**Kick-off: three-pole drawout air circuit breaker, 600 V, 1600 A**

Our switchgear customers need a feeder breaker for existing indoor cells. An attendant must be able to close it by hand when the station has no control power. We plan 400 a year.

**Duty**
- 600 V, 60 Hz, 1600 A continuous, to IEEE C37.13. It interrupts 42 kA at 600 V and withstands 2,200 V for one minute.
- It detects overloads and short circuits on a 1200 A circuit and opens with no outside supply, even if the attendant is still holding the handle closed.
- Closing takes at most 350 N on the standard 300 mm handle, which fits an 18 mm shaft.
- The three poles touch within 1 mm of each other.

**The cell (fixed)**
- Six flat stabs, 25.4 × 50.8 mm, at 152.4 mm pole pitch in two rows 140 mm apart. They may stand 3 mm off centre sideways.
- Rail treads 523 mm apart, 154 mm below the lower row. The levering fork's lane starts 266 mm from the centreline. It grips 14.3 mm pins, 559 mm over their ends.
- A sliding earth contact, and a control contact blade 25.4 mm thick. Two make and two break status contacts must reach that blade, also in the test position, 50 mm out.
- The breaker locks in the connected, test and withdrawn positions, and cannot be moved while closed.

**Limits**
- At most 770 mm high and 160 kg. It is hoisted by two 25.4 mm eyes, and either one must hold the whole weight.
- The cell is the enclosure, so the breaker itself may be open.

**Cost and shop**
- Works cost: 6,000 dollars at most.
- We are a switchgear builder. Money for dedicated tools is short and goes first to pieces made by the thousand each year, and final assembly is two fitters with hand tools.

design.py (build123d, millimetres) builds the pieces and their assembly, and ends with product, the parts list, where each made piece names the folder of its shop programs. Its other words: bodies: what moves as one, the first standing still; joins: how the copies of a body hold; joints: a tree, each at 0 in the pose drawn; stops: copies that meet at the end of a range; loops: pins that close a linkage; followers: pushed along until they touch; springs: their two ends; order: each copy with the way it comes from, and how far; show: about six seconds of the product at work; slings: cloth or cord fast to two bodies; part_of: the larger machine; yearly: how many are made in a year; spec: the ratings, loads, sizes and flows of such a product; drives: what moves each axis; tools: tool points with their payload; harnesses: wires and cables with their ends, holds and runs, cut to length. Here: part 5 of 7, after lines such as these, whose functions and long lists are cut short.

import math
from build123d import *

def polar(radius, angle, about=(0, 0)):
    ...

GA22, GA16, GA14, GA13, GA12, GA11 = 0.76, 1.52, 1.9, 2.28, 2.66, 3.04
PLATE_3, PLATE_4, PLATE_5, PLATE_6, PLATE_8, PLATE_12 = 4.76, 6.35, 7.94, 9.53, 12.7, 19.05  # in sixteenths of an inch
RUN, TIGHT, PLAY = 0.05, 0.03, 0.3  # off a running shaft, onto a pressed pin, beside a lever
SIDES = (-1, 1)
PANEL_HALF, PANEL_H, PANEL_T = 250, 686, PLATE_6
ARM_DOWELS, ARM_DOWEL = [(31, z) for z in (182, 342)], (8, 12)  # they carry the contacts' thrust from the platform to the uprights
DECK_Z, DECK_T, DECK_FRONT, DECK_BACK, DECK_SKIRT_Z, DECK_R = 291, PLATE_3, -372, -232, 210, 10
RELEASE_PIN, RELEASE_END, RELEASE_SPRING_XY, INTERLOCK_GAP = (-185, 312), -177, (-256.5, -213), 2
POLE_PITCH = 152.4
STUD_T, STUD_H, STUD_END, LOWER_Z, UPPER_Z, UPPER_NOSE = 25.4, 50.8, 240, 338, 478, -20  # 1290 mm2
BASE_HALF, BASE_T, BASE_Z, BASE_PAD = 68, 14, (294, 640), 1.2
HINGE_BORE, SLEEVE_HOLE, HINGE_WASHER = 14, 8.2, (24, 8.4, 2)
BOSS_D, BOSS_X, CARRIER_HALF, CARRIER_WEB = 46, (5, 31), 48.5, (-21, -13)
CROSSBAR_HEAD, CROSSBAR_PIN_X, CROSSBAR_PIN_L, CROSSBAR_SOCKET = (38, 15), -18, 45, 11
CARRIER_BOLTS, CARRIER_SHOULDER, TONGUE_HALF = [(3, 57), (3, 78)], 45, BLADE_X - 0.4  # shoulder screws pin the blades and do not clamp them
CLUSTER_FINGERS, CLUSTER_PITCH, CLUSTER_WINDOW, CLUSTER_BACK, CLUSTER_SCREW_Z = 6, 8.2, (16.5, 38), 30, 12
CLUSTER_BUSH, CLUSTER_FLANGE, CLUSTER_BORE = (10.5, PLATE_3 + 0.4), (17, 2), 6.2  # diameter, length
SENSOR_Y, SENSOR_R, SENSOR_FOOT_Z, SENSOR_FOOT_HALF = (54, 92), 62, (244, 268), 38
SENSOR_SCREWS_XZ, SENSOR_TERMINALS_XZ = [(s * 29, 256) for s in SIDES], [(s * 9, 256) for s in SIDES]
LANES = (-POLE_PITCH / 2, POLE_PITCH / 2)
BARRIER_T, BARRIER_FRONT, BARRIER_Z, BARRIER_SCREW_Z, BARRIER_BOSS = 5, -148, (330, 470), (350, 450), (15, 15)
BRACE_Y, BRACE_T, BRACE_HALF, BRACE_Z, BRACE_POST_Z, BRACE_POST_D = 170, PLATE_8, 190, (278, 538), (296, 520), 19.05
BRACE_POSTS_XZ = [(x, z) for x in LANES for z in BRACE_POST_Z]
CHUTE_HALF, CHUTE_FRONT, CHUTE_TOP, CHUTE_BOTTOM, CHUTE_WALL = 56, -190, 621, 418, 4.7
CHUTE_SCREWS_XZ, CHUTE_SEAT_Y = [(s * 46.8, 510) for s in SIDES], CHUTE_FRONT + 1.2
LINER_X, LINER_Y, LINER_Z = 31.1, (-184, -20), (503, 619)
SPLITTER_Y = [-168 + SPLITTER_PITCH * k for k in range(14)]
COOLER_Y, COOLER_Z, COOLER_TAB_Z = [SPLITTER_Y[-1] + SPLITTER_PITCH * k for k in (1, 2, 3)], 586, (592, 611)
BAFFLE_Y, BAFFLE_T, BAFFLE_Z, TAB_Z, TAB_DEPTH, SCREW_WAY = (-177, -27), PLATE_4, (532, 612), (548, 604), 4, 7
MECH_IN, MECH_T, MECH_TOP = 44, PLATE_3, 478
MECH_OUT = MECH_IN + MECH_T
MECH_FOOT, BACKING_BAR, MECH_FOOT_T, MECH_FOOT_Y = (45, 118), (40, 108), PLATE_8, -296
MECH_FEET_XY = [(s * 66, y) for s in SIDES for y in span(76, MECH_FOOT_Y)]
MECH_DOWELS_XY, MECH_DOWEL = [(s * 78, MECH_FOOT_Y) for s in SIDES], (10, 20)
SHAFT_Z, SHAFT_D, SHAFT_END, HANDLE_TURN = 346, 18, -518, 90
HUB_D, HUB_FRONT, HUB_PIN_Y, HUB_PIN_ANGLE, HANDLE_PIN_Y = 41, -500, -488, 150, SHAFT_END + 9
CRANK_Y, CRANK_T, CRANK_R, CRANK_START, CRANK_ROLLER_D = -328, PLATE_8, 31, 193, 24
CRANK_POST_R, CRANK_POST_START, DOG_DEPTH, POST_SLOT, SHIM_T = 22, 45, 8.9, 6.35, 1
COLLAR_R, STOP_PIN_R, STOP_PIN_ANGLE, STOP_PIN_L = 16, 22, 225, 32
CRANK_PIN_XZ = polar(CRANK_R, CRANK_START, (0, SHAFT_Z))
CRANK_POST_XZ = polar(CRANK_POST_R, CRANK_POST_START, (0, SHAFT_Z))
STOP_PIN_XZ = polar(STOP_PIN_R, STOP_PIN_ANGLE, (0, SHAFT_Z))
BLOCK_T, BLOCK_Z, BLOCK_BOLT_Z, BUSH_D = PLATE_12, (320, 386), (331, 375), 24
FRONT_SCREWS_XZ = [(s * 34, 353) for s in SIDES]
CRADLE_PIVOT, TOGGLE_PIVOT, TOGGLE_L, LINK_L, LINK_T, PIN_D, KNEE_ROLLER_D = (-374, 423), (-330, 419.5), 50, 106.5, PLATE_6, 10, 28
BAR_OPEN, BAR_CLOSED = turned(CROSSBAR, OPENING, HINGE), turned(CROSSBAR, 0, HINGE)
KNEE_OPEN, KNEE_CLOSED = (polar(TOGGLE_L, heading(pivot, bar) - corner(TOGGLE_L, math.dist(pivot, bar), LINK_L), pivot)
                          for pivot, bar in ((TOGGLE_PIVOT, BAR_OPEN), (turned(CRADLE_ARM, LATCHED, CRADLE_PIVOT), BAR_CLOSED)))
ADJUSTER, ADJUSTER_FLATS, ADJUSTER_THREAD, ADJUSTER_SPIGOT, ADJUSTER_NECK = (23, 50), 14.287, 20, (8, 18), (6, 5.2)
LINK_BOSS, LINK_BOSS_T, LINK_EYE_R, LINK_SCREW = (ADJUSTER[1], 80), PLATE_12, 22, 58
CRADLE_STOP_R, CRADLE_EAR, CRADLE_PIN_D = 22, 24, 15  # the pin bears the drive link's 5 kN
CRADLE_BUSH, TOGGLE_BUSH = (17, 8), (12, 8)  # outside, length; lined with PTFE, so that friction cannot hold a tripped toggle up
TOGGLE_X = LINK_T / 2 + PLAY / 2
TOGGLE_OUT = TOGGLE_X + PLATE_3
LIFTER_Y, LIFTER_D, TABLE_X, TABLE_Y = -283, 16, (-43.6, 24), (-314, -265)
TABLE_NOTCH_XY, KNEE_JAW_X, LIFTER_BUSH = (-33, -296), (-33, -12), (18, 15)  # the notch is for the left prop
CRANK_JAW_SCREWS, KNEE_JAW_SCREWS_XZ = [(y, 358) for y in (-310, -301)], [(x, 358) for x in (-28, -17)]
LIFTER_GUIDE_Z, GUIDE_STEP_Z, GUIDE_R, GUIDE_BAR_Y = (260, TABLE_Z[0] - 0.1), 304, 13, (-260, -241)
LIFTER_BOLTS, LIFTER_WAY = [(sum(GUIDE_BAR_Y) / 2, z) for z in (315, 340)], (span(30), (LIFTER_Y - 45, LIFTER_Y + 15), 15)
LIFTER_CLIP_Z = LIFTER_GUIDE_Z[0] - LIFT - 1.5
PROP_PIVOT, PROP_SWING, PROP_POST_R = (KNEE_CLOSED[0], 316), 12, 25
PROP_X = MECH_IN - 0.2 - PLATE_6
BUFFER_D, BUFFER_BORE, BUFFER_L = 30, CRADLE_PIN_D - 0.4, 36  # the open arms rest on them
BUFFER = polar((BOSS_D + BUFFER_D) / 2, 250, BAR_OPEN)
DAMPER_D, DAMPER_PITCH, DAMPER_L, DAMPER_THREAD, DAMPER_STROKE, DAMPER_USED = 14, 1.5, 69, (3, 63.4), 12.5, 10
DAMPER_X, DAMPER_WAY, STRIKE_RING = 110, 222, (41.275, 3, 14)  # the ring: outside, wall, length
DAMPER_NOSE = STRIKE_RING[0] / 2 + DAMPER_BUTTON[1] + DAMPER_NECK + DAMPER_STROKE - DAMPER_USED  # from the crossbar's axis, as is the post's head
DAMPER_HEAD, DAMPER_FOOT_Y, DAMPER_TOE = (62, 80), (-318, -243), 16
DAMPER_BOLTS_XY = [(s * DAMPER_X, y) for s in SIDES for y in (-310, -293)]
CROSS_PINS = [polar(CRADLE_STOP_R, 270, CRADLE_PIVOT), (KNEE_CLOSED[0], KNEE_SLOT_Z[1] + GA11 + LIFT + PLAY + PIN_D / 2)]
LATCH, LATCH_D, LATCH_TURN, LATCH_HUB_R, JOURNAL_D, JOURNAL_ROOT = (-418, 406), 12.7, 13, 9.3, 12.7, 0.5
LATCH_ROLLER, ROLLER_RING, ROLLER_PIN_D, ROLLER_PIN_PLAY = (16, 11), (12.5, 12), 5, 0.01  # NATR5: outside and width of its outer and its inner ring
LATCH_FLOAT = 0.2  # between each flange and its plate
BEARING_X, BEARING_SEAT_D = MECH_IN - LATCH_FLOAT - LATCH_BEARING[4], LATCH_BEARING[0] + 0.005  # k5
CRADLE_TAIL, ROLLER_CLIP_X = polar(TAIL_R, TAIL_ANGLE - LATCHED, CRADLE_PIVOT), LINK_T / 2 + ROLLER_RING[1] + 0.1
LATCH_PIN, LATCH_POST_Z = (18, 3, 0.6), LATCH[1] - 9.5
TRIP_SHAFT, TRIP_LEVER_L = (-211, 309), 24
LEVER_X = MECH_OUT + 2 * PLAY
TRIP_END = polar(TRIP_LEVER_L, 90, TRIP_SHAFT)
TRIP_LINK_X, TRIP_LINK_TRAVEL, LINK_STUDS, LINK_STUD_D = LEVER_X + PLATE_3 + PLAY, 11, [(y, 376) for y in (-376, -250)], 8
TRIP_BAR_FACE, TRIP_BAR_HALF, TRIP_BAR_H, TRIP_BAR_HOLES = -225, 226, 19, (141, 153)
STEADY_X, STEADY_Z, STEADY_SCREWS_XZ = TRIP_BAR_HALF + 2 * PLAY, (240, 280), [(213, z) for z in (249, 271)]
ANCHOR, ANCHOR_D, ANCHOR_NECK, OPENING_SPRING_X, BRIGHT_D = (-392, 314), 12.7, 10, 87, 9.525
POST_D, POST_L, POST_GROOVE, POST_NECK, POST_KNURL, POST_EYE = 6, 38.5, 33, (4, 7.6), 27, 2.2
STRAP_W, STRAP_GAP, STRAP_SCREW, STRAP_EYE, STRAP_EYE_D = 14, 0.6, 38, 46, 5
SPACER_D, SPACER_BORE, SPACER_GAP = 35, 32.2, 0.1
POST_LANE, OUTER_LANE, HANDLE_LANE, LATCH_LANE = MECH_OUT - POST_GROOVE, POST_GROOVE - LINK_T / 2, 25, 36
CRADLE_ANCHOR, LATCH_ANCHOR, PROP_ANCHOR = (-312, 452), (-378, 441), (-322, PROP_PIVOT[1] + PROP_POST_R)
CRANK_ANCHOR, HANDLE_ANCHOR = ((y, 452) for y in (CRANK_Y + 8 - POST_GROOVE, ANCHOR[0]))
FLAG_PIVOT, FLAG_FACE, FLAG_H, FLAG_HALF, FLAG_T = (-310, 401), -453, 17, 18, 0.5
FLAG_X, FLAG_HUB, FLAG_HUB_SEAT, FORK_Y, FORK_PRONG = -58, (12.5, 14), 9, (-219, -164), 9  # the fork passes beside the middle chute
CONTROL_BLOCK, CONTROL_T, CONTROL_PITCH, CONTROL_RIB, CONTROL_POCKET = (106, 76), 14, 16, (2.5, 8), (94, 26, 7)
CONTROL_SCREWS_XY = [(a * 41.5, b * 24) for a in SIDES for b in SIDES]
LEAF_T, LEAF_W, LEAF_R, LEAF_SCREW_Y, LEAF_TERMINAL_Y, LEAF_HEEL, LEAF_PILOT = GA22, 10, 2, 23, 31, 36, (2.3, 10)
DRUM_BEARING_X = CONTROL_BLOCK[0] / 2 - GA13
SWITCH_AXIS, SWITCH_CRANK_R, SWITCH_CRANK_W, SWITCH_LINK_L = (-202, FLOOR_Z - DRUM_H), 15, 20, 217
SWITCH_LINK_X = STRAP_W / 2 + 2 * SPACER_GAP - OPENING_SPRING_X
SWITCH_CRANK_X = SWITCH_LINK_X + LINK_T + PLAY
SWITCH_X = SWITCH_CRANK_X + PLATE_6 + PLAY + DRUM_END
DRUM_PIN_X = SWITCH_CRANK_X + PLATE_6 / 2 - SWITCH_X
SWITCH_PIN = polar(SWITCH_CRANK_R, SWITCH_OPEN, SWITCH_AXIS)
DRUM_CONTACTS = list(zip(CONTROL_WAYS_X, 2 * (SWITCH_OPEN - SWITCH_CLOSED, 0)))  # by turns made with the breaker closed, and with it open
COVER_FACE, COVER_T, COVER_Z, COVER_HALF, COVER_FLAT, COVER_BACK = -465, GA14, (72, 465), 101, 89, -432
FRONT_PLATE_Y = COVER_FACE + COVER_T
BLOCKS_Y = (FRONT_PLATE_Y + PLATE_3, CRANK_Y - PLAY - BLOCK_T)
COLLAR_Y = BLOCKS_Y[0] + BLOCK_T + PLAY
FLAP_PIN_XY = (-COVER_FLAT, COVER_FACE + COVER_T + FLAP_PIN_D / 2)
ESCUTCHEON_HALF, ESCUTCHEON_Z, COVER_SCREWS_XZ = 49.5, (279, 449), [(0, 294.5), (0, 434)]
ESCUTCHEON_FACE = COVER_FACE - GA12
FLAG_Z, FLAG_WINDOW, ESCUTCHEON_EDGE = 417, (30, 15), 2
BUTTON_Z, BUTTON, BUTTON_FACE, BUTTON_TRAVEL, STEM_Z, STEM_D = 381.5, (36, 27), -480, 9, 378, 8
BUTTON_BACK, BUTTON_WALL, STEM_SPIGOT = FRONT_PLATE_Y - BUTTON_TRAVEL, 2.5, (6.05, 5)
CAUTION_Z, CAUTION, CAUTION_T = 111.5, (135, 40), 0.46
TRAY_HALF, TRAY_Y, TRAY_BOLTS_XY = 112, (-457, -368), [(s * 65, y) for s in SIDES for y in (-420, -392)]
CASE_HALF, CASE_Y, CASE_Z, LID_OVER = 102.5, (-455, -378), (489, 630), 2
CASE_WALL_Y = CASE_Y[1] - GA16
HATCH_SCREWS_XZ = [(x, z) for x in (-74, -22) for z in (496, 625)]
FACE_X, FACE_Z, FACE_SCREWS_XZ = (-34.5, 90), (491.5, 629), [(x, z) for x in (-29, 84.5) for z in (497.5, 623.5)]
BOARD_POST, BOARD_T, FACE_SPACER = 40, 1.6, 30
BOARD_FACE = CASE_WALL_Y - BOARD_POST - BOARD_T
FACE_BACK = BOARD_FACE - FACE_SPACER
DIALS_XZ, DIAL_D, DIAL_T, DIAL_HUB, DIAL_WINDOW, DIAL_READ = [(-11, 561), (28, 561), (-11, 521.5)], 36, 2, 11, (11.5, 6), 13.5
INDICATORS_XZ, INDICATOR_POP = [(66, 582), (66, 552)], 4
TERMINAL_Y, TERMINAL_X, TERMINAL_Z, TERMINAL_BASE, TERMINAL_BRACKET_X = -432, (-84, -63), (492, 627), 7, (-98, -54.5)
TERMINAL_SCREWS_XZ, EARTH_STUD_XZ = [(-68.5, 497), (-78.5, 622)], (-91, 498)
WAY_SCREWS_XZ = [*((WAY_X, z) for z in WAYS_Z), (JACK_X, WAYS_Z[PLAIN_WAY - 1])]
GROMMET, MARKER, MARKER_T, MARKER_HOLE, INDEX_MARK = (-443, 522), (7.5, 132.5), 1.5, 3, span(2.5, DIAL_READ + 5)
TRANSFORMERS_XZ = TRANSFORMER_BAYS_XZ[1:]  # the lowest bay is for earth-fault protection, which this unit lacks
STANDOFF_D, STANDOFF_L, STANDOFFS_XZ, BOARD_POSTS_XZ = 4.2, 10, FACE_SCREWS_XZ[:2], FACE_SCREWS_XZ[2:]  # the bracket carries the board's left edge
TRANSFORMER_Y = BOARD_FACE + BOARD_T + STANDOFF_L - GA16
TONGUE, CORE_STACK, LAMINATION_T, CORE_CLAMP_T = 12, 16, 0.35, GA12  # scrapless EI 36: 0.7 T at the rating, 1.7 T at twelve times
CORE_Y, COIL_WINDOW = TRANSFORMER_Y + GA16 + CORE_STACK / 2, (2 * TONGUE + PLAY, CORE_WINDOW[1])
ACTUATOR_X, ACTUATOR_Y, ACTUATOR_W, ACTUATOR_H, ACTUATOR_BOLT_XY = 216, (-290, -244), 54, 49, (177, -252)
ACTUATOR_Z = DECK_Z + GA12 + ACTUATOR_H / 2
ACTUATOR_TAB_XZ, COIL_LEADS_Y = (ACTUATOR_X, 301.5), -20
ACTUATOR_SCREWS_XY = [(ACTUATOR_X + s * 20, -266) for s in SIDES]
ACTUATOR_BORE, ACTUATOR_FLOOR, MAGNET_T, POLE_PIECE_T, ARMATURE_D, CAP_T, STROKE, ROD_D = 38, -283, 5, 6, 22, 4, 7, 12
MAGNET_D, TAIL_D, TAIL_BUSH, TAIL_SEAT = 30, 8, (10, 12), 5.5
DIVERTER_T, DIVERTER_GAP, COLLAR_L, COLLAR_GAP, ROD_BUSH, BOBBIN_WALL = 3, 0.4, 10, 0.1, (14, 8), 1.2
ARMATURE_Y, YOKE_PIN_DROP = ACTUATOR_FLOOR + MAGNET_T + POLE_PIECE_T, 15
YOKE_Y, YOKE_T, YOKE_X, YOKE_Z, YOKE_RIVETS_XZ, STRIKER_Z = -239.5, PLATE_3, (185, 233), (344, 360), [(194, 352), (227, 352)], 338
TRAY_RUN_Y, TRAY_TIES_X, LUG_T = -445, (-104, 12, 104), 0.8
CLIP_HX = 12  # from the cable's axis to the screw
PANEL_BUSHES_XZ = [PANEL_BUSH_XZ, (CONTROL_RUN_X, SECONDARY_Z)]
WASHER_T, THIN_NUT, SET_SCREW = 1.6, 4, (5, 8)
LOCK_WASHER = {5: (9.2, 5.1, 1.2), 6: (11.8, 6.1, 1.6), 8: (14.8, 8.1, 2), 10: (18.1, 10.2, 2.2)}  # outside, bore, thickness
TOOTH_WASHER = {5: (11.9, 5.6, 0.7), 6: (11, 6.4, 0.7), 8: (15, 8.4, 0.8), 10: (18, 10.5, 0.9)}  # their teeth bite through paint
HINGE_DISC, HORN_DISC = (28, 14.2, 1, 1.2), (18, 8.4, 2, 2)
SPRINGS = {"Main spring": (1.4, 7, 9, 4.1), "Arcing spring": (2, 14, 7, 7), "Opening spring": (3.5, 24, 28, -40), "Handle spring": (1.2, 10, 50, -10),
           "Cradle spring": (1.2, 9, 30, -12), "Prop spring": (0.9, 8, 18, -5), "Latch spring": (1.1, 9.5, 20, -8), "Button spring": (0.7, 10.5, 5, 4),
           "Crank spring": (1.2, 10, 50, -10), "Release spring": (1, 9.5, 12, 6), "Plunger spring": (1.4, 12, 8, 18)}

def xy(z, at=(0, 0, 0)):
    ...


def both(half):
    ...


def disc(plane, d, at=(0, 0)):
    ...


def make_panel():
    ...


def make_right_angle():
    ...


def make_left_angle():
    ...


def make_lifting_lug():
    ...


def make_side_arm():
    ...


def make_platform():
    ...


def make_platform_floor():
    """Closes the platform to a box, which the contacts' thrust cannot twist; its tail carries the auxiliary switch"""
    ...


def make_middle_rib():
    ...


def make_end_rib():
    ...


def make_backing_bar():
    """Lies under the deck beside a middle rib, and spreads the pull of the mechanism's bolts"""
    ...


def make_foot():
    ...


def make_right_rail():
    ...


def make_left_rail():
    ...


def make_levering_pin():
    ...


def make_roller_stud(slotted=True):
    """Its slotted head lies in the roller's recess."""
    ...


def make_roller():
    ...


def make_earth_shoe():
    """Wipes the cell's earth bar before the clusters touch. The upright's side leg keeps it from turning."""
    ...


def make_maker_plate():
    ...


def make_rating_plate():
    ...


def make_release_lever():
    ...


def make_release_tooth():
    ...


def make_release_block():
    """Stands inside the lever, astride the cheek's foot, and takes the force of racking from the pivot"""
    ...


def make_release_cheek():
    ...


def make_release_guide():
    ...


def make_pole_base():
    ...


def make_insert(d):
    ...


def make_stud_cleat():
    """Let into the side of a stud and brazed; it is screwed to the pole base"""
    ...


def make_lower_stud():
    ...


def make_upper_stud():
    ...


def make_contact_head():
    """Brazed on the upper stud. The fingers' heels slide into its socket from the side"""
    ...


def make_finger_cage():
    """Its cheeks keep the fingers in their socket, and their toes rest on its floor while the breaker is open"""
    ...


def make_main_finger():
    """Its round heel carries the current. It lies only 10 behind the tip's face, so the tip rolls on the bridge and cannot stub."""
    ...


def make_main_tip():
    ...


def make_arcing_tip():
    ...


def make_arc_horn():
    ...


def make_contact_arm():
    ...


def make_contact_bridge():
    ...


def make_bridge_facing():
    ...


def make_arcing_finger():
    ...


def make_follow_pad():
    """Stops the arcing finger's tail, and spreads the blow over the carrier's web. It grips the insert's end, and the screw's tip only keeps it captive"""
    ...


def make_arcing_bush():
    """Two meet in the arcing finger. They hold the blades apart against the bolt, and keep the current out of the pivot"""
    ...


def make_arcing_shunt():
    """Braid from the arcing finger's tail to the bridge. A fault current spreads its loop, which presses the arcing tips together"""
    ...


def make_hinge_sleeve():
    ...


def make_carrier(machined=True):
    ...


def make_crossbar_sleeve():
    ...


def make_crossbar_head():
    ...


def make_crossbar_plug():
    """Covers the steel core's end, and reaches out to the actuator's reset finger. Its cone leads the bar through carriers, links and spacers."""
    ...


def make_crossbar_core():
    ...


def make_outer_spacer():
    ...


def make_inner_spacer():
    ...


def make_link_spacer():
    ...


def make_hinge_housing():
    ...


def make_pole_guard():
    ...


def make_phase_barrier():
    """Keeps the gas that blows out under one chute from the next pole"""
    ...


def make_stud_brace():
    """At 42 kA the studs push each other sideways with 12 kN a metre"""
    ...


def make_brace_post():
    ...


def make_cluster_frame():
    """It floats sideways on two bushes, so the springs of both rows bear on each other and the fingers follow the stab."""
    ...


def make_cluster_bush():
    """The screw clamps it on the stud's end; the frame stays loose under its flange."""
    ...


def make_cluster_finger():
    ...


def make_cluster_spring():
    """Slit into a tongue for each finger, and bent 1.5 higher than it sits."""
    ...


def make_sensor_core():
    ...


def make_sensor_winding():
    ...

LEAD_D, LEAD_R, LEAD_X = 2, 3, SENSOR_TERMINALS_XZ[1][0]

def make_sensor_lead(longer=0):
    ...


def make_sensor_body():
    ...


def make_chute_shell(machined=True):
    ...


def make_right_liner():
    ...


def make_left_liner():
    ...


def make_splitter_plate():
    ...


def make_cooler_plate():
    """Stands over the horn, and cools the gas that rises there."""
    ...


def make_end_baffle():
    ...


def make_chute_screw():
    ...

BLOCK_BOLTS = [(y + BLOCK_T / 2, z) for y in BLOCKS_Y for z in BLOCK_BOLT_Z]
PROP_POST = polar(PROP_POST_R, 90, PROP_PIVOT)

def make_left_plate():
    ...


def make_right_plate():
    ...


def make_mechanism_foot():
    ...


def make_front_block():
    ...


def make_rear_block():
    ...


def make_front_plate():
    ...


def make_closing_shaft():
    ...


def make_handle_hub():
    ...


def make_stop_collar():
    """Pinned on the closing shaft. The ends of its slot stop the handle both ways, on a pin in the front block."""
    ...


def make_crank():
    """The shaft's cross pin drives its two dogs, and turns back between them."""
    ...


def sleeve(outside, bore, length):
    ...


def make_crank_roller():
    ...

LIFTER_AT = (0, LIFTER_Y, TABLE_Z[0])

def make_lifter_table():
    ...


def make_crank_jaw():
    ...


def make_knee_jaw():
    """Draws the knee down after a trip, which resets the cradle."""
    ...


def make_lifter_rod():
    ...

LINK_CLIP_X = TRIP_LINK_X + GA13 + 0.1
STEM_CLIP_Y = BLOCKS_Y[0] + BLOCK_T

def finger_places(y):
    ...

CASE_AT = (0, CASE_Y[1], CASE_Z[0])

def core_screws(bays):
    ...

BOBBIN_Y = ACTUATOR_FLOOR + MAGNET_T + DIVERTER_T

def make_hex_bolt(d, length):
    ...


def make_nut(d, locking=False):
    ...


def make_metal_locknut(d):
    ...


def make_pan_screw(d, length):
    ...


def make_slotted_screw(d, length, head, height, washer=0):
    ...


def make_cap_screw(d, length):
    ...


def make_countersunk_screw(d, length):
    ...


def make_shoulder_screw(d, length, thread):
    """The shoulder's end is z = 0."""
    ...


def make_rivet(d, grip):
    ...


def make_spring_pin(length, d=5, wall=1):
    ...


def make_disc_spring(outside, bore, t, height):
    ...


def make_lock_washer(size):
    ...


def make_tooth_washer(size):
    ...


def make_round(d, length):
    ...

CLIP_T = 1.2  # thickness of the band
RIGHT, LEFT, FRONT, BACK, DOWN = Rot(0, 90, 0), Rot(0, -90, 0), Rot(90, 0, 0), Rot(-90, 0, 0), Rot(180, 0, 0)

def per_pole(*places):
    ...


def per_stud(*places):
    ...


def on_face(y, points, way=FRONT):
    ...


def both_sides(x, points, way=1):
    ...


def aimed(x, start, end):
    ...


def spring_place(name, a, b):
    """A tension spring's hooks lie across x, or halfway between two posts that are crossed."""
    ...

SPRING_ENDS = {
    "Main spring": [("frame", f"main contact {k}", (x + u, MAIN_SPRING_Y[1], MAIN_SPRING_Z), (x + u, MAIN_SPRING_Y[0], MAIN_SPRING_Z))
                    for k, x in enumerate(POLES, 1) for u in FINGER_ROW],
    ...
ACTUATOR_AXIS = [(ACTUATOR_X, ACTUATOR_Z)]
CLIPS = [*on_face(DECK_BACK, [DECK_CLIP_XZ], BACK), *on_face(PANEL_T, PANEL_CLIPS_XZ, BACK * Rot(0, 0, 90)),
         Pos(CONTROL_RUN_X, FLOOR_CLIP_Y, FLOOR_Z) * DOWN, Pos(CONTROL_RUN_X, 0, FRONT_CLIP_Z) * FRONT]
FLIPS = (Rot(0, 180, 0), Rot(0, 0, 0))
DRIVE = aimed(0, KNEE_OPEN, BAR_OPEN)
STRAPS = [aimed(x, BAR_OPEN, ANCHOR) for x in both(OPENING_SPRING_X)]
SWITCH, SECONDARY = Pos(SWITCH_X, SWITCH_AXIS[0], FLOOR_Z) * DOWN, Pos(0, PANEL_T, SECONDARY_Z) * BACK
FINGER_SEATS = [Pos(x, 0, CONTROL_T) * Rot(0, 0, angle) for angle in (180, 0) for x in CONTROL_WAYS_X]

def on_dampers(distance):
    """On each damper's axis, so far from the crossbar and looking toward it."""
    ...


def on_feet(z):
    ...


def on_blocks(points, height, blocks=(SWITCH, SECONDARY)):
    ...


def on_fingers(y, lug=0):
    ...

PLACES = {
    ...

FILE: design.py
    "Phase barrier": [Pos(x, 0, BARRIER_Z[0]) for x in LANES],
    **{name: on_face(y, [(x, z) for x in LANES for z in BARRIER_SCREW_Z], BACK) for name, y in (("Barrier insert", 0), ("Barrier screw", PANEL_T))},
    "Stud brace": [Pos(0, BRACE_Y, LOWER_Z)],
    "Brace post": on_face(PANEL_T, BRACE_POSTS_XZ, BACK),
    "Brace washer": on_face(BRACE_Y + BRACE_T, BRACE_POSTS_XZ, BACK),
    "Brace screw": on_face(0, BRACE_POSTS_XZ) + on_face(BRACE_Y + BRACE_T + WASHER_T, BRACE_POSTS_XZ, BACK),
    "Cluster frame": per_stud(Pos(0, STUD_END, 0)),
    **{name: per_stud(*on_face(y, [(0, s * CLUSTER_SCREW_Z) for s in SIDES], BACK))
       for name, y in (("Cluster bush", STUD_END), ("Cluster screw", STUD_END + CLUSTER_BUSH[1] + CLUSTER_FLANGE[1]))},
    "Cluster finger": per_stud(*(Pos(0, STUD_END + PLATE_3 / 2, (k - (CLUSTER_FINGERS - 1) / 2) * CLUSTER_PITCH) * flip for flip in FLIPS for k in range(CLUSTER_FINGERS))),
    "Cluster spring": per_stud(*(Pos(0, STUD_END + PLATE_3 / 2, 0) * flip for flip in FLIPS)),
    **{name: per_pole(Pos(0, sum(SENSOR_Y) / 2, LOWER_Z)) for name in ("Sensor core", "Sensor winding", "Sensor body")},
    "Sensor lead": per_pole(*(Pos(s * LEAD_X, sum(SENSOR_Y) / 2, LOWER_Z) for s in SIDES)),
    "Sensor screw": per_pole(*on_face(SENSOR_Y[1] + WASHER_T, SENSOR_SCREWS_XZ, BACK)),
    "Sensor washer": per_pole(*on_face(SENSOR_Y[1], SENSOR_SCREWS_XZ, BACK)),
    "Sensor terminal": per_pole(*on_face(SENSOR_Y[1], SENSOR_TERMINALS_XZ, BACK)),
    "Sensor terminal screw": per_pole(*on_face(SENSOR_Y[1] + LUG_T, SENSOR_TERMINALS_XZ, BACK)),
    "Chute shell": per_pole(Pos(0, -BASE_T, CHUTE_TOP)),
    "Left liner": per_pole(Pos(-LINER_X, LINER_Y[1], LINER_Z[0])),
    "Right liner": per_pole(Pos(LINER_X, LINER_Y[1], LINER_Z[0])),
    "Splitter plate": per_pole(*(Pos(0, y, TAB_Z[0]) for y in SPLITTER_Y)),
    "Cooler plate": per_pole(*(Pos(0, y, TAB_Z[0]) for y in COOLER_Y)),
    "End baffle": per_pole(*(Pos(0, y, TAB_Z[0]) for y in BAFFLE_Y)),
    "Chute screw": per_pole(*on_face(CHUTE_SEAT_Y, CHUTE_SCREWS_XZ, FRONT * Rot(0, 0, 35))),

    "Left plate": [Pos(-MECH_IN, LIFTER_Y, DECK_Z)],
    "Right plate": [Pos(MECH_IN, LIFTER_Y, DECK_Z)],
    "Mechanism foot": on_feet(DECK_Z),
    "Mechanism dowel": [Pos(*point, DECK_Z + MECH_FOOT_T) * DOWN for point in MECH_DOWELS_XY],
    "Mechanism washer": [Pos(*point, DECK_Z - DECK_T - MECH_FOOT_T) * DOWN for point in MECH_FEET_XY],
    "Mechanism bolt": [Pos(*point, DECK_Z - DECK_T - MECH_FOOT_T - TOOTH_WASHER[10][2]) * DOWN for point in MECH_FEET_XY],
    "Front block": [Pos(0, BLOCKS_Y[0], SHAFT_Z)],
    "Rear block": [Pos(0, BLOCKS_Y[1], SHAFT_Z)],
    "Block bolt": both_sides(MECH_OUT, BLOCK_BOLTS),
    "Shaft bush": [Pos(0, y + 0.5, SHAFT_Z) * BACK for y in BLOCKS_Y],
    "Front plate": [Pos(0, FRONT_PLATE_Y, SHAFT_Z)],
    "Front plate screw": on_face(FRONT_PLATE_Y, FRONT_SCREWS_XZ),
    "Closing shaft": [Pos(0, CRANK_Y, SHAFT_Z)],
    "Handle hub": [Pos(0, HUB_FRONT, SHAFT_Z)],
    "Hub pin": [Pos(0, HUB_PIN_Y, SHAFT_Z) * Rot(0, HUB_PIN_ANGLE, 0) * Pos(0, 0, 20)],
    "Stop collar": [Pos(0, COLLAR_Y, SHAFT_Z)],
    "Collar pin": [Pos(COLLAR_R, COLLAR_Y + PLATE_8 / 2, SHAFT_Z) * RIGHT],
    "Stop pin": on_face(BLOCKS_Y[0], [STOP_PIN_XZ]),
    "Crank": [Pos(0, CRANK_Y, SHAFT_Z)],
    "Crank pin": [Pos(0, CRANK_Y + CRANK_T / 2, SHAFT_Z + 14)],
    "Crank shim": on_face(CRANK_Y + CRANK_T, [CRANK_PIN_XZ], BACK),
    "Crank roller": on_face(CRANK_Y + CRANK_T + SHIM_T + PLAY / 2, [CRANK_PIN_XZ], BACK),
    "Crank stud": on_face(CRANK_Y + CRANK_T + SHIM_T, [CRANK_PIN_XZ], BACK),
    **{name: [Pos(*LIFTER_AT)] for name in ("Lifter table", "Lifter rod", "Crank jaw", "Knee jaw")},
    "Jaw screw": [Pos(TABLE_X[1] + GA11, *point) * RIGHT for point in CRANK_JAW_SCREWS] + on_face(TABLE_Y[1] + GA11, KNEE_JAW_SCREWS_XZ, BACK),
    "Lifter clip": [Pos(0, LIFTER_Y, LIFTER_CLIP_Z)],
    "Lifter guide": [Pos(0, LIFTER_Y, LIFTER_GUIDE_Z[0])],
    "Lifter bush": [Pos(0, LIFTER_Y, z) for z in (LIFTER_GUIDE_Z[0] + 0.5, LIFTER_GUIDE_Z[1] - 0.5 - LIFTER_BUSH[1])],
    "Guide bolt": both_sides(MECH_OUT, LIFTER_BOLTS),
    "Cross pin": [Pos(0, *point) * RIGHT for point in CROSS_PINS],
    "Cross pin screw": both_sides(MECH_OUT, CROSS_PINS),
    "Cradle": [Pos(0, *CRADLE_PIVOT)],
    "Cradle bush": [Pos(-CRADLE_BUSH[1] / 2, *CRADLE_PIVOT) * RIGHT],
    "Toggle bush": [Pos(-TOGGLE_BUSH[1] / 2, *TOGGLE_PIVOT) * RIGHT],
    "Cradle pin": [Pos(0, *CRADLE_PIVOT)],
    "Cradle spacer": both_sides(LINK_T / 2 + 0.1, [CRADLE_PIVOT]),
    "Toggle link": [aimed(s * (TOGGLE_X + PLATE_3 / 2), TOGGLE_PIVOT, KNEE_OPEN) for s in SIDES],
    "Toggle pin": [Pos(0, *TOGGLE_PIVOT) * RIGHT],
    "Toggle clip": both_sides(TOGGLE_OUT + 0.1, [TOGGLE_PIVOT]),
    "Knee pin": [Pos(0, *KNEE_OPEN) * RIGHT],
    "Knee roller": both_sides(TOGGLE_OUT + 0.1, [KNEE_OPEN]),
    "Knee eye": [DRIVE * BACK],
    "Link locknut": [DRIVE * Pos(0, ADJUSTER[0], 0) * FRONT],
    "Link adjuster": [DRIVE * Pos(0, ADJUSTER[0], 0) * BACK],
    "Drive link": [DRIVE],
    "Link screw": [DRIVE * Pos(0, LINK_SCREW, ADJUSTER_NECK[0] / 2 + SET_SCREW[1])],
    "Prop": [Pos(x, *PROP_PIVOT) for x in (-PROP_X - PLATE_6, PROP_X)],
    "Prop stud": both_sides(MECH_IN, [PROP_PIVOT], -1),
    "Prop nut": both_sides(MECH_OUT, [PROP_PIVOT]),
    "Buffer pin": [Pos(0, *BUFFER)],
    "Buffer": both_sides(MECH_IN - BUFFER_L - 0.5, [BUFFER]),
    "Damper post": [Pos(x, DAMPER_FOOT_Y[1], DECK_Z) for x in both(DAMPER_X)],
    "Damper washer": [Pos(*point, DECK_Z - DECK_T) * DOWN for point in DAMPER_BOLTS_XY],
    "Damper bolt": [Pos(*point, DECK_Z - DECK_T - LOCK_WASHER[8][2]) * DOWN for point in DAMPER_BOLTS_XY],
    "Damper": on_dampers(DAMPER_NOSE),
    "Damper rod": on_dampers(DAMPER_NOSE + DAMPER_USED),
    "Damper nut": on_dampers(DAMPER_HEAD[0]),
    "Strike ring": both_sides(DAMPER_X - STRIKE_RING[2] / 2, [BAR_OPEN]),
    "Latch shaft": [Pos(0, *LATCH)],
    "Roller pin": [Pos(0, *CRADLE_TAIL) * RIGHT],
    "Latch roller": both_sides((LINK_T + ROLLER_RING[1] - LATCH_ROLLER[1]) / 2, [CRADLE_TAIL]),
    "Latch roller ring": both_sides(LINK_T / 2, [CRADLE_TAIL]),
    "Roller pin clip": both_sides(ROLLER_CLIP_X, [CRADLE_TAIL]),
    "Latch bearing": both_sides(MECH_IN - LATCH_FLOAT, [LATCH], -1),
    "Latch bearing ring": both_sides(BEARING_X, [LATCH]),
    "Trip latch": [Pos(0, *LATCH)],
    "Latch pin": on_face(LATCH[0] - LATCH_PIN[0] / 2, [(0, LATCH[1])]),
    "Trip shaft": [Pos(0, *TRIP_SHAFT) * RIGHT],
    "Trip shaft clip": both_sides(LEVER_X + PLATE_3 + 0.1, [TRIP_SHAFT]),
    "Trip ear": [Pos(-LEVER_X - PLATE_3, *TRIP_SHAFT)],
    "Trip lever": [Pos(LEVER_X, *TRIP_SHAFT)],
    "Trip link": [Pos(TRIP_LINK_X, *LINK_STUDS[0])],
    "Link stud": [Pos(MECH_IN, *point) * RIGHT for point in LINK_STUDS],
    "Link clip": [Pos(LINK_CLIP_X, *point) * RIGHT for point in LINK_STUDS],
    "Link pin": [Pos(LEVER_X, *TRIP_END) * RIGHT, Pos(TRIP_BAR_HALF - PLATE_3, *TRIP_SHAFT) * RIGHT],
    "End ear": [Pos(TRIP_BAR_HALF - PLATE_3, *TRIP_SHAFT)],
    "Trip steady": [Pos(STEADY_X, *TRIP_SHAFT)],
    "Steady screw": on_face(DECK_BACK + GA13, STEADY_SCREWS_XZ, BACK),
    "Trip bar": [Pos(0, TRIP_BAR_FACE, TRIP_SHAFT[1])],
    "Spring post": [Pos(-OUTER_LANE - POST_GROOVE, *CRADLE_ANCHOR) * RIGHT, Pos(MECH_OUT, *CRANK_ANCHOR) * LEFT,
                    Pos(HANDLE_LANE + POST_GROOVE, *HANDLE_ANCHOR) * LEFT, Pos(LATCH_LANE + POST_GROOVE, *LATCH_ANCHOR) * LEFT],
    "Prop anchor": both_sides(PROP_X, [PROP_ANCHOR]),
    "Release post": [Pos(*RELEASE_SPRING_XY, DECK_Z - 9)],
    "Handle post": [Pos(0, ANCHOR[0], SHAFT_Z) * Rot(0, 90 - CRANK_POST_START, 0)],
    "Crank post": on_face(CRANK_ANCHOR[0] + POST_GROOVE, [CRANK_POST_XZ]),
    "Cradle post": [Pos(POST_GROOVE - OUTER_LANE, *polar(CRADLE_EAR, 90, CRADLE_PIVOT)) * LEFT],
    "Prop post": both_sides(PROP_X, [PROP_POST]),
    "Latch post": [Pos(LATCH_LANE, LATCH[0], LATCH_POST_Z)],
    "Anchor rod": [Pos(0, *ANCHOR) * RIGHT],
    "Anchor clip": both_sides(MECH_OUT + 0.1, [ANCHOR]),
    "Spring strap": STRAPS,
    "Outer spacer": both_sides(POLE_PITCH - BOSS_X[1] - SPACER_GAP, [BAR_OPEN], -1),
    "Inner spacer": [Pos(BOSS_X[1] + SPACER_GAP, *BAR_OPEN) * RIGHT],
    "Link spacer": [Pos(-BOSS_X[1] - SPACER_GAP, *BAR_OPEN) * LEFT],
    "Strap screw": [strap * Pos(0, STRAP_SCREW, -GA16 - STRAP_GAP / 2) * DOWN for strap in STRAPS],
    "Strap nut": [strap * Pos(0, STRAP_SCREW, GA16 + STRAP_GAP / 2) for strap in STRAPS],
    "Flag lever": [Pos(FLAG_X, *FLAG_PIVOT)],
    "Flag hub": [Pos(-MECH_OUT - PLAY, *FLAG_PIVOT) * LEFT],
    "Flag pin": [Pos(-MECH_IN, *FLAG_PIVOT) * LEFT],
    "Open flag": [Pos(0, FLAG_FACE, FLAG_Z)],
    "Closed flag": [Pos(0, FLAG_FACE, FLAG_Z + FLAG_H)],
    "Trip button": [Pos(0, BUTTON_BACK, STEM_Z)],
    "Button stem": [Pos(0, BUTTON_BACK, STEM_Z) * BACK],
    "Button clip": [Pos(0, STEM_CLIP_Y, STEM_Z) * BACK],

    "Control block": [SWITCH, SECONDARY],
    "Control insert": on_blocks(finger_places(LEAF_TERMINAL_Y), 0),
    "Switch finger": [SWITCH * seat for seat in FINGER_SEATS],
    "Secondary finger": [SECONDARY * seat for seat in FINGER_SEATS],
    "Finger screw": on_fingers(LEAF_SCREW_Y),
    "Control terminal screw": on_fingers(LEAF_TERMINAL_Y, LUG_T),
    "Control block screw": on_blocks(CONTROL_SCREWS_XY, GA13, [SWITCH]) + on_blocks(CONTROL_SCREWS_XY, 0, [SECONDARY]),
    "Drum bracket": [SWITCH * Pos(0, 0, CONTROL_T) * Rot(0, 0, angle) for angle in (180, 0)],
    "Drum bush": [Pos(SWITCH_X, 0, 0) * place for place in both_sides(DRUM_BEARING_X, [SWITCH_AXIS], -1)],
    "Switch drum": [Pos(SWITCH_X, *SWITCH_AXIS)],
    "Drum contact": [Pos(SWITCH_X + x, *SWITCH_AXIS) * Rot(angle, 0, 0) * BACK for x, angle in DRUM_CONTACTS],
    "Switch crank": [aimed(SWITCH_CRANK_X, SWITCH_AXIS, SWITCH_PIN)],
    "Drum pin": [aimed(SWITCH_X + DRUM_PIN_X, SWITCH_AXIS, SWITCH_PIN) * Pos(0, 0, SWITCH_CRANK_W / 2)],
    "Switch stud": [Pos(SWITCH_CRANK_X, *SWITCH_PIN) * LEFT],
    "Switch link": [aimed(SWITCH_LINK_X, SWITCH_PIN, BAR_OPEN)],

    "Front cover": [Pos(0, COVER_FACE, SHAFT_Z)],
    "Cover flap": [Pos(*FLAP_PIN_XY, COVER_Z[0] + GA12)],
    "Flap lug": [Pos(*FLAP_PIN_XY, z) for z in (COVER_Z[0], COVER_Z[1] - GA12)],
    "Flap pin": [Pos(*FLAP_PIN_XY, COVER_Z[0] - 1)],
    "Escutcheon": [Pos(0, COVER_FACE, SHAFT_Z)],
    "Button guard": [Pos(0, ESCUTCHEON_FACE, BUTTON_Z)],
    "Cover washer": on_face(ESCUTCHEON_FACE, COVER_SCREWS_XZ),
    "Cover screw": on_face(ESCUTCHEON_FACE - TOOTH_WASHER[5][2], COVER_SCREWS_XZ, FRONT * Rot(0, 0, 100)),
    "Caution plate": [Pos(0, COVER_FACE, CAUTION_Z)],

    "Tray": [Pos(0, CASE_Y[1], MECH_TOP)],
    "Tray washer": [Pos(*point, MECH_TOP - MECH_T) * DOWN for point in TRAY_BOLTS_XY],
    "Tray bolt": [Pos(*point, MECH_TOP - MECH_T - LOCK_WASHER[5][2]) * DOWN for point in TRAY_BOLTS_XY],
    "Case foot": [Pos(*point, MECH_TOP + GA12) for point in TRAY_BOLTS_XY],
    "Trip case": [Pos(*CASE_AT)],
    "Case lid": [Pos(0, CASE_Y[1], z) for z in (CASE_Z[0] - GA16, CASE_Z[1])],
    "Hatch cover": [Pos(*CASE_AT)],
    "Hatch screw": on_face(CASE_Y[1] + GA16, HATCH_SCREWS_XZ, BACK),
    "Case grommet": [Pos(-CASE_HALF, *GROMMET) * LEFT],
    "Transformer bracket": [Pos(*CASE_AT)],
    "Board standoff": on_face(TRANSFORMER_Y + GA16, STANDOFFS_XZ),
    **{name: [Pos(x, CORE_Y, z) for x, z in TRANSFORMERS_XZ] for name in ("Transformer core", "Coil former", "Primary winding", "Secondary winding", "Coil wrap")},

    "Core clamp": [Pos(x, CORE_Y + CORE_STACK / 2, z) for x, z in TRANSFORMERS_XZ],
    "Transformer screw": on_face(TRANSFORMER_Y, core_screws(TRANSFORMERS_XZ)),
    "Terminal bracket": [Pos(TERMINAL_X[0], TERMINAL_Y, CASE_Z[0])],
    "Terminal strip": [Pos(TERMINAL_X[0], TERMINAL_Y, CASE_Z[0])],
    "Strip nut": on_face(TERMINAL_Y + GA16, TERMINAL_SCREWS_XZ, BACK),
    "Strip screw": on_face(TERMINAL_Y - TERMINAL_BASE, TERMINAL_SCREWS_XZ),
    "Terminal screw": on_face(TERMINAL_Y - TERMINAL_BASE - LUG_T, WAY_SCREWS_XZ, FRONT * Rot(0, 0, 60)),
    "Marker strip": [Pos(TERMINAL_X[1] + 1, TERMINAL_Y, TERMINAL_Z[0] + 1)],
    "Earth stud": on_face(TERMINAL_Y + GA16 + LUG_T, [EARTH_STUD_XZ], BACK),
    "Earth nut": on_face(TERMINAL_Y - LUG_T, [EARTH_STUD_XZ]),
    "Board post": on_face(CASE_WALL_Y, BOARD_POSTS_XZ),
    "Post screw": on_face(CASE_Y[1], BOARD_POSTS_XZ, BACK),
    "Trip board": [Pos(0, BOARD_FACE + BOARD_T, CASE_Z[0]) * FRONT],
    "Potentiometer": on_face(BOARD_FACE, DIALS_XZ),
    "Potentiometer shaft": on_face(BOARD_FACE, DIALS_XZ),
    "Dial": on_face(FACE_BACK + 0.5, DIALS_XZ),
    "Face spacer": on_face(BOARD_FACE, FACE_SCREWS_XZ),
    "Faceplate": [Pos(0, FACE_BACK, CASE_Z[0])],
    "Face screw": on_face(FACE_BACK - GA16, FACE_SCREWS_XZ),
    "Indicator": on_face(FACE_BACK - GA16, INDICATORS_XZ),
    "Indicator nut": on_face(FACE_BACK, INDICATORS_XZ, BACK),
    "Indicator button": on_face(FACE_BACK - GA16, INDICATORS_XZ),

    "Actuator base": [Pos(ACTUATOR_X, ACTUATOR_Y[0], DECK_Z)],
    "Actuator body": [Pos(ACTUATOR_X, ACTUATOR_Y[1], ACTUATOR_Z)],
    "Actuator bolt": [Pos(*ACTUATOR_BOLT_XY, DECK_Z + GA12 + WASHER_T)],
    "Actuator washer": [Pos(*ACTUATOR_BOLT_XY, DECK_Z + GA12)],
    "Bonding washer": [Pos(*ACTUATOR_BOLT_XY, DECK_Z - DECK_T) * DOWN],
    "Actuator nut": [Pos(*ACTUATOR_BOLT_XY, DECK_Z - DECK_T - TOOTH_WASHER[6][2]) * DOWN],
    "Actuator screw": [Pos(*point, DECK_Z - DECK_T) * DOWN for point in ACTUATOR_SCREWS_XY],
    "Tab screw": on_face(ACTUATOR_Y[0] - GA12 - LUG_T, [ACTUATOR_TAB_XZ]),
    "Magnet": on_face(ACTUATOR_FLOOR, ACTUATOR_AXIS, BACK),
    "Pole piece": on_face(ACTUATOR_FLOOR + MAGNET_T, ACTUATOR_AXIS, BACK),
    "Bobbin": on_face(BOBBIN_Y, ACTUATOR_AXIS, BACK),
    "Trip coil": on_face(BOBBIN_Y + BOBBIN_WALL, ACTUATOR_AXIS, BACK),
    **{name: on_face(ARMATURE_Y, ACTUATOR_AXIS, BACK) for name in ("Plunger", "Plunger rod")},
    "Tail bush": on_face(ACTUATOR_FLOOR - TAIL_SEAT, ACTUATOR_AXIS, BACK),
    "Actuator cap": on_face(ACTUATOR_Y[1], ACTUATOR_AXIS),
    "Rod bush": on_face(ACTUATOR_Y[1] - CAP_T, ACTUATOR_AXIS, BACK),
    "Actuator yoke": [Pos(ACTUATOR_X, YOKE_Y, ACTUATOR_Z)],
    "Yoke screw": on_face(YOKE_Y + YOKE_T, ACTUATOR_AXIS, BACK),
    "Yoke pin": on_face(ACTUATOR_Y[1] - 8, [(ACTUATOR_X, ACTUATOR_Z - YOKE_PIN_DROP)], BACK),
    "Striker": [Pos(ACTUATOR_X, YOKE_Y, STRIKER_Z) * BACK],
    "Reset finger": [Pos(ACTUATOR_X, YOKE_Y + YOKE_T, ACTUATOR_Z)],
    "Yoke rivet": on_face(YOKE_Y, YOKE_RIVETS_XZ),

    "Panel grommet": on_face(PANEL_T, PANEL_BUSHES_XZ, BACK),
    "Cable clip": CLIPS,
    "Clip screw": [clip * Pos(CLIP_HX, 0, 2 * CLIP_T + 0.2) for clip in CLIPS],

    **{name: [spring_place(name, a, b) for _, _, a, b in ends] for name, ends in SPRING_ENDS.items()},
}


def fitted_length(name):
    return math.dist(*SPRING_ENDS[name][0][2:])


def make_coil_spring(name):
    """The coils are drawn as a tube; a hook ends at the middle of its wire"""
    (wire, outside, _, preload), length = SPRINGS[name], fitted_length(name)
    if preload > 0:
        return sleeve(outside, outside - 2 * wire, length)
    r = (outside - wire) / 2
    with BuildPart() as spring:
        revolve(disc(xy(r), wire - RUN, (r, 0)), Axis((0, 0, r), (0, 1, 0)), 180)
        extrude(disc(xy(r), wire - RUN, (-r, 0)), r)
        extrude(disc(xy(2 * r), outside) - disc(xy(2 * r), outside - 2 * wire), length / 2 - 2 * r)
        split(bisect_by=xy(0))
        mirror(about=xy(length / 2))
    return spring.part


def placed(name, piece):
    return [place * piece for place in PLACES[name]]


if __name__ == "__main__":
    assembly = Compound(children=[
        *placed("Panel", make_panel()),  # Panel
        *placed("Left angle", make_left_angle()),  # Left angle
        *placed("Right angle", make_right_angle()),  # Right angle
        *placed("Lifting lug", make_lifting_lug()),  # Lifting lug
        *placed("Angle bolt", make_hex_bolt(10, 30)),  # Angle bolt
        *placed("Angle washer", make_lock_washer(10)),  # Angle washer
        *placed("Angle nut", make_nut(10)),  # Angle nut
        *placed("Earth shoe", make_earth_shoe()),  # Earth shoe
        *placed("Earth washer", make_tooth_washer(10)),  # Earth washer
        *placed("Earth bolt", make_hex_bolt(10, 35)),  # Earth bolt
        *placed("Side arm", make_side_arm()),  # Side arm
        *placed("Arm bolt", make_hex_bolt(10, 25)),  # Arm bolt
        *placed("Arm dowel", make_round(*ARM_DOWEL)),  # Arm dowel
        *placed("Arm bolt washer", make_tooth_washer(10)),  # Arm bolt washer
        *placed("Arm washer", make_tooth_washer(10)),  # Arm washer
        *placed("Arm nut", make_nut(10)),  # Arm nut
        *placed("Platform", make_platform()),  # Platform
        *placed("Foot", make_foot()),  # Foot
        *placed("Platform floor", make_platform_floor()),  # Platform floor
        *placed("Middle rib", make_middle_rib()),  # Middle rib
        *placed("Backing bar", make_backing_bar()),  # Backing bar
        *placed("End rib", make_end_rib()),  # End rib
        *placed("Left rail", make_left_rail()),  # Left rail
        *placed("Right rail", make_right_rail()),  # Right rail
        *placed("Levering pin", make_levering_pin()),  # Levering pin
        *placed("Roller stud", make_roller_stud()),  # Roller stud
        *placed("Roller washer", make_lock_washer(10)),  # Roller washer
        *placed("Roller nut", make_nut(10)),  # Roller nut
        *placed("Roller", make_roller()),  # Roller
        *placed("Maker plate", make_maker_plate()),  # Maker plate
        *placed("Plate rivet", make_rivet(2.5, DECK_T + GA22)),  # Plate rivet
        *placed("Rating plate", make_rating_plate()),  # Rating plate
        *placed("Plate screw", make_slotted_screw(4, 8, 7.5, 2.4)),  # Plate screw
        *placed("Release lever", make_release_lever()),  # Release lever
        *placed("Release tooth", make_release_tooth()),  # Release tooth
        *placed("Release block", make_release_block()),  # Release block
        *placed("Release cheek", make_release_cheek()),  # Release cheek
        *placed("Release guide", make_release_guide()),  # Release guide
        *placed("Release pivot", make_shoulder_screw(8, 20, 6)),  # Release pivot
        *placed("Release nut", make_nut(6)),  # Release nut
        *placed("Interlock screw", make_hex_bolt(6, 40)),  # Interlock screw
        *placed("Interlock nut", make_nut(6, True)),  # Interlock nut
        *placed("Pole base", make_pole_base()),  # Pole base
        *placed("Base insert", make_insert(8)),  # Base insert
        *placed("Chute insert", make_insert(6)),  # Chute insert
        *placed("Base washer", make_lock_washer(8)),  # Base washer
        *placed("Base bolt", make_hex_bolt(8, 20)),  # Base bolt
        *placed("Lower stud", make_lower_stud()),  # Lower stud
        *placed("Upper stud", make_upper_stud()),  # Upper stud
        *placed("Stud cleat", make_stud_cleat()),  # Stud cleat
        *placed("Cleat insert", make_insert(8)),  # Cleat insert
        *placed("Cleat screw", make_countersunk_screw(8, 18)),  # Cleat screw
        *placed("Main finger", make_main_finger()),  # Main finger
        *placed("Main tip", make_main_tip()),  # Main tip
        *placed("Contact head", make_contact_head()),  # Contact head
        *placed("Head washer", make_lock_washer(8)),  # Head washer
        *placed("Head screw", make_cap_screw(8, 40)),  # Head screw
        *placed("Finger cage", make_finger_cage()),  # Finger cage
        *placed("Cage screw", make_pan_screw(4, 8)),  # Cage screw
        *placed("Arc horn", make_arc_horn()),  # Arc horn
        *placed("Fixed arcing tip", make_arcing_tip()),  # Fixed arcing tip
        *placed("Horn washer", make_disc_spring(*HORN_DISC)),  # Horn washer
        *placed("Horn screw", make_cap_screw(8, 25)),  # Horn screw
        *placed("Contact arm", make_contact_arm()),  # Contact arm
        *placed("Contact bridge", make_contact_bridge()),  # Contact bridge
        *placed("Bridge facing", make_bridge_facing()),  # Bridge facing
        *placed("Hinge disc spring", make_disc_spring(*HINGE_DISC)),  # Hinge disc spring
        *placed("Hinge sleeve", make_hinge_sleeve()),  # Hinge sleeve
        *placed("Hinge washer", sleeve(*HINGE_WASHER)),  # Hinge washer
        *placed("Hinge bolt", make_cap_screw(8, 60)),  # Hinge bolt
        *placed("Hinge nut", make_metal_locknut(8)),  # Hinge nut
        *placed("Arcing finger", make_arcing_finger()),  # Arcing finger
        *placed("Moving arcing tip", make_arcing_tip()),  # Moving arcing tip
        *placed("Arcing bush", make_arcing_bush()),  # Arcing bush
        *placed("Arcing shunt", make_arcing_shunt()),  # Arcing shunt
        *placed("Shunt washer", make_lock_washer(6)),  # Shunt washer
        *placed("Shunt screw", make_cap_screw(6, 16)),  # Shunt screw
        *placed("Carrier", make_carrier()),  # Carrier
        *placed("Carrier bolt", make_shoulder_screw(8, CARRIER_SHOULDER, 6)),  # Carrier bolt
        *placed("Carrier nut", make_metal_locknut(6)),  # Carrier nut
        *placed("Arcing bolt", make_cap_screw(8, 60)),  # Arcing bolt
        *placed("Arcing nut", make_metal_locknut(8)),  # Arcing nut
        *placed("Follow insert", make_insert(5)),  # Follow insert
        *placed("Follow screw", make_pan_screw(5, 16)),  # Follow screw
        *placed("Follow pad", make_follow_pad()),  # Follow pad
        *placed("Crossbar sleeve", make_crossbar_sleeve()),  # Crossbar sleeve
        *placed("Crossbar core", make_crossbar_core()),  # Crossbar core
        *placed("Crossbar head", make_crossbar_head()),  # Crossbar head
        *placed("Crossbar plug", make_crossbar_plug()),  # Crossbar plug
        *placed("Crossbar pin", make_spring_pin(CROSSBAR_PIN_L)),  # Crossbar pin
        *placed("Outer spacer", make_outer_spacer()),  # Outer spacer
        *placed("Inner spacer", make_inner_spacer()),  # Inner spacer
        *placed("Link spacer", make_link_spacer()),  # Link spacer
        *placed("Hinge housing", make_hinge_housing()),  # Hinge housing
        *placed("Housing insert", make_insert(8)),  # Housing insert
        *placed("Guard insert", make_insert(6)),  # Guard insert
        *placed("Housing washer", make_lock_washer(8)),  # Housing washer
        *placed("Housing bolt", make_hex_bolt(8, 20)),  # Housing bolt
        *placed("Pole guard", make_pole_guard()),  # Pole guard
        *placed("Guard screw", make_slotted_screw(6, 14, 12, 4, 21)),  # Guard screw
        *placed("Phase barrier", make_phase_barrier()),  # Phase barrier
        *placed("Barrier insert", make_insert(5)),  # Barrier insert
        *placed("Barrier screw", make_pan_screw(5, 16)),  # Barrier screw
        *placed("Stud brace", make_stud_brace()),  # Stud brace
        *placed("Brace post", make_brace_post()),  # Brace post
        *placed("Brace washer", sleeve(16, 8.4, WASHER_T)),  # Brace washer
        *placed("Brace screw", make_cap_screw(8, 25)),  # Brace screw
        *placed("Cluster frame", make_cluster_frame()),  # Cluster frame
        *placed("Cluster bush", make_cluster_bush()),  # Cluster bush
        *placed("Cluster screw", make_cap_screw(6, 20)),  # Cluster screw
        *placed("Cluster finger", make_cluster_finger()),  # Cluster finger
        *placed("Cluster spring", make_cluster_spring()),  # Cluster spring
        *placed("Sensor core", make_sensor_core()),  # Sensor core
        *placed("Sensor winding", make_sensor_winding()),  # Sensor winding
        *placed("Sensor lead", make_sensor_lead()),  # Sensor lead
        *placed("Sensor body", make_sensor_body()),  # Sensor body
        *placed("Sensor screw", make_cap_screw(6, 90)),  # Sensor screw
        *placed("Sensor washer", sleeve(12, 6.4, WASHER_T)),  # Sensor washer
        *placed("Sensor terminal", make_insert(4)),  # Sensor terminal
        *placed("Sensor terminal screw", make_pan_screw(4, 8)),  # Sensor terminal screw
        *placed("Chute shell", make_chute_shell()),  # Chute shell
        *placed("Left liner", make_left_liner()),  # Left liner
        *placed("Right liner", make_right_liner()),  # Right liner
        *placed("Splitter plate", make_splitter_plate()),  # Splitter plate
        *placed("Cooler plate", make_cooler_plate()),  # Cooler plate
        *placed("End baffle", make_end_baffle()),  # End baffle
        *placed("Chute screw", make_chute_screw()),  # Chute screw
        *placed("Left plate", make_left_plate()),  # Left plate
        *placed("Right plate", make_right_plate()),  # Right plate
        *placed("Mechanism foot", make_mechanism_foot()),  # Mechanism foot
        *placed("Mechanism bolt", make_hex_bolt(10, 30)),  # Mechanism bolt
        *placed("Mechanism washer", make_tooth_washer(10)),  # Mechanism washer
        *placed("Mechanism dowel", make_round(*MECH_DOWEL)),  # Mechanism dowel
        *placed("Front block", make_front_block()),  # Front block
        *placed("Rear block", make_rear_block()),  # Rear block
        *placed("Block bolt", make_hex_bolt(8, 16)),  # Block bolt
        *placed("Shaft bush", sleeve(BUSH_D, SHAFT_D, 18)),  # Shaft bush
        *placed("Front plate", make_front_plate()),  # Front plate
        *placed("Front plate screw", make_countersunk_screw(6, 16)),  # Front plate screw
        *placed("Closing shaft", make_closing_shaft()),  # Closing shaft
        *placed("Handle hub", make_handle_hub()),  # Handle hub
        *placed("Hub pin", make_spring_pin(40)),  # Hub pin
        *placed("Stop collar", make_stop_collar()),  # Stop collar
        *placed("Collar pin", make_spring_pin(2 * COLLAR_R)),  # Collar pin
        *placed("Stop pin", make_spring_pin(STOP_PIN_L, PIN_D, wall=2)),  # Stop pin
        *placed("Crank", make_crank()),  # Crank
        *placed("Crank pin", make_spring_pin(28)),  # Crank pin
        *placed("Crank shim", sleeve(14, 8, SHIM_T)),  # Crank shim
        *placed("Crank roller", make_crank_roller()),  # Crank roller
        *placed("Crank stud", make_shoulder_screw(10, 10, 8)),  # Crank stud
        *placed("Lifter table", make_lifter_table()),  # Lifter table
        *placed("Lifter rod", make_lifter_rod()),  # Lifter rod
        *placed("Crank jaw", make_crank_jaw()),  # Crank jaw
        *placed("Knee jaw", make_knee_jaw()),  # Knee jaw
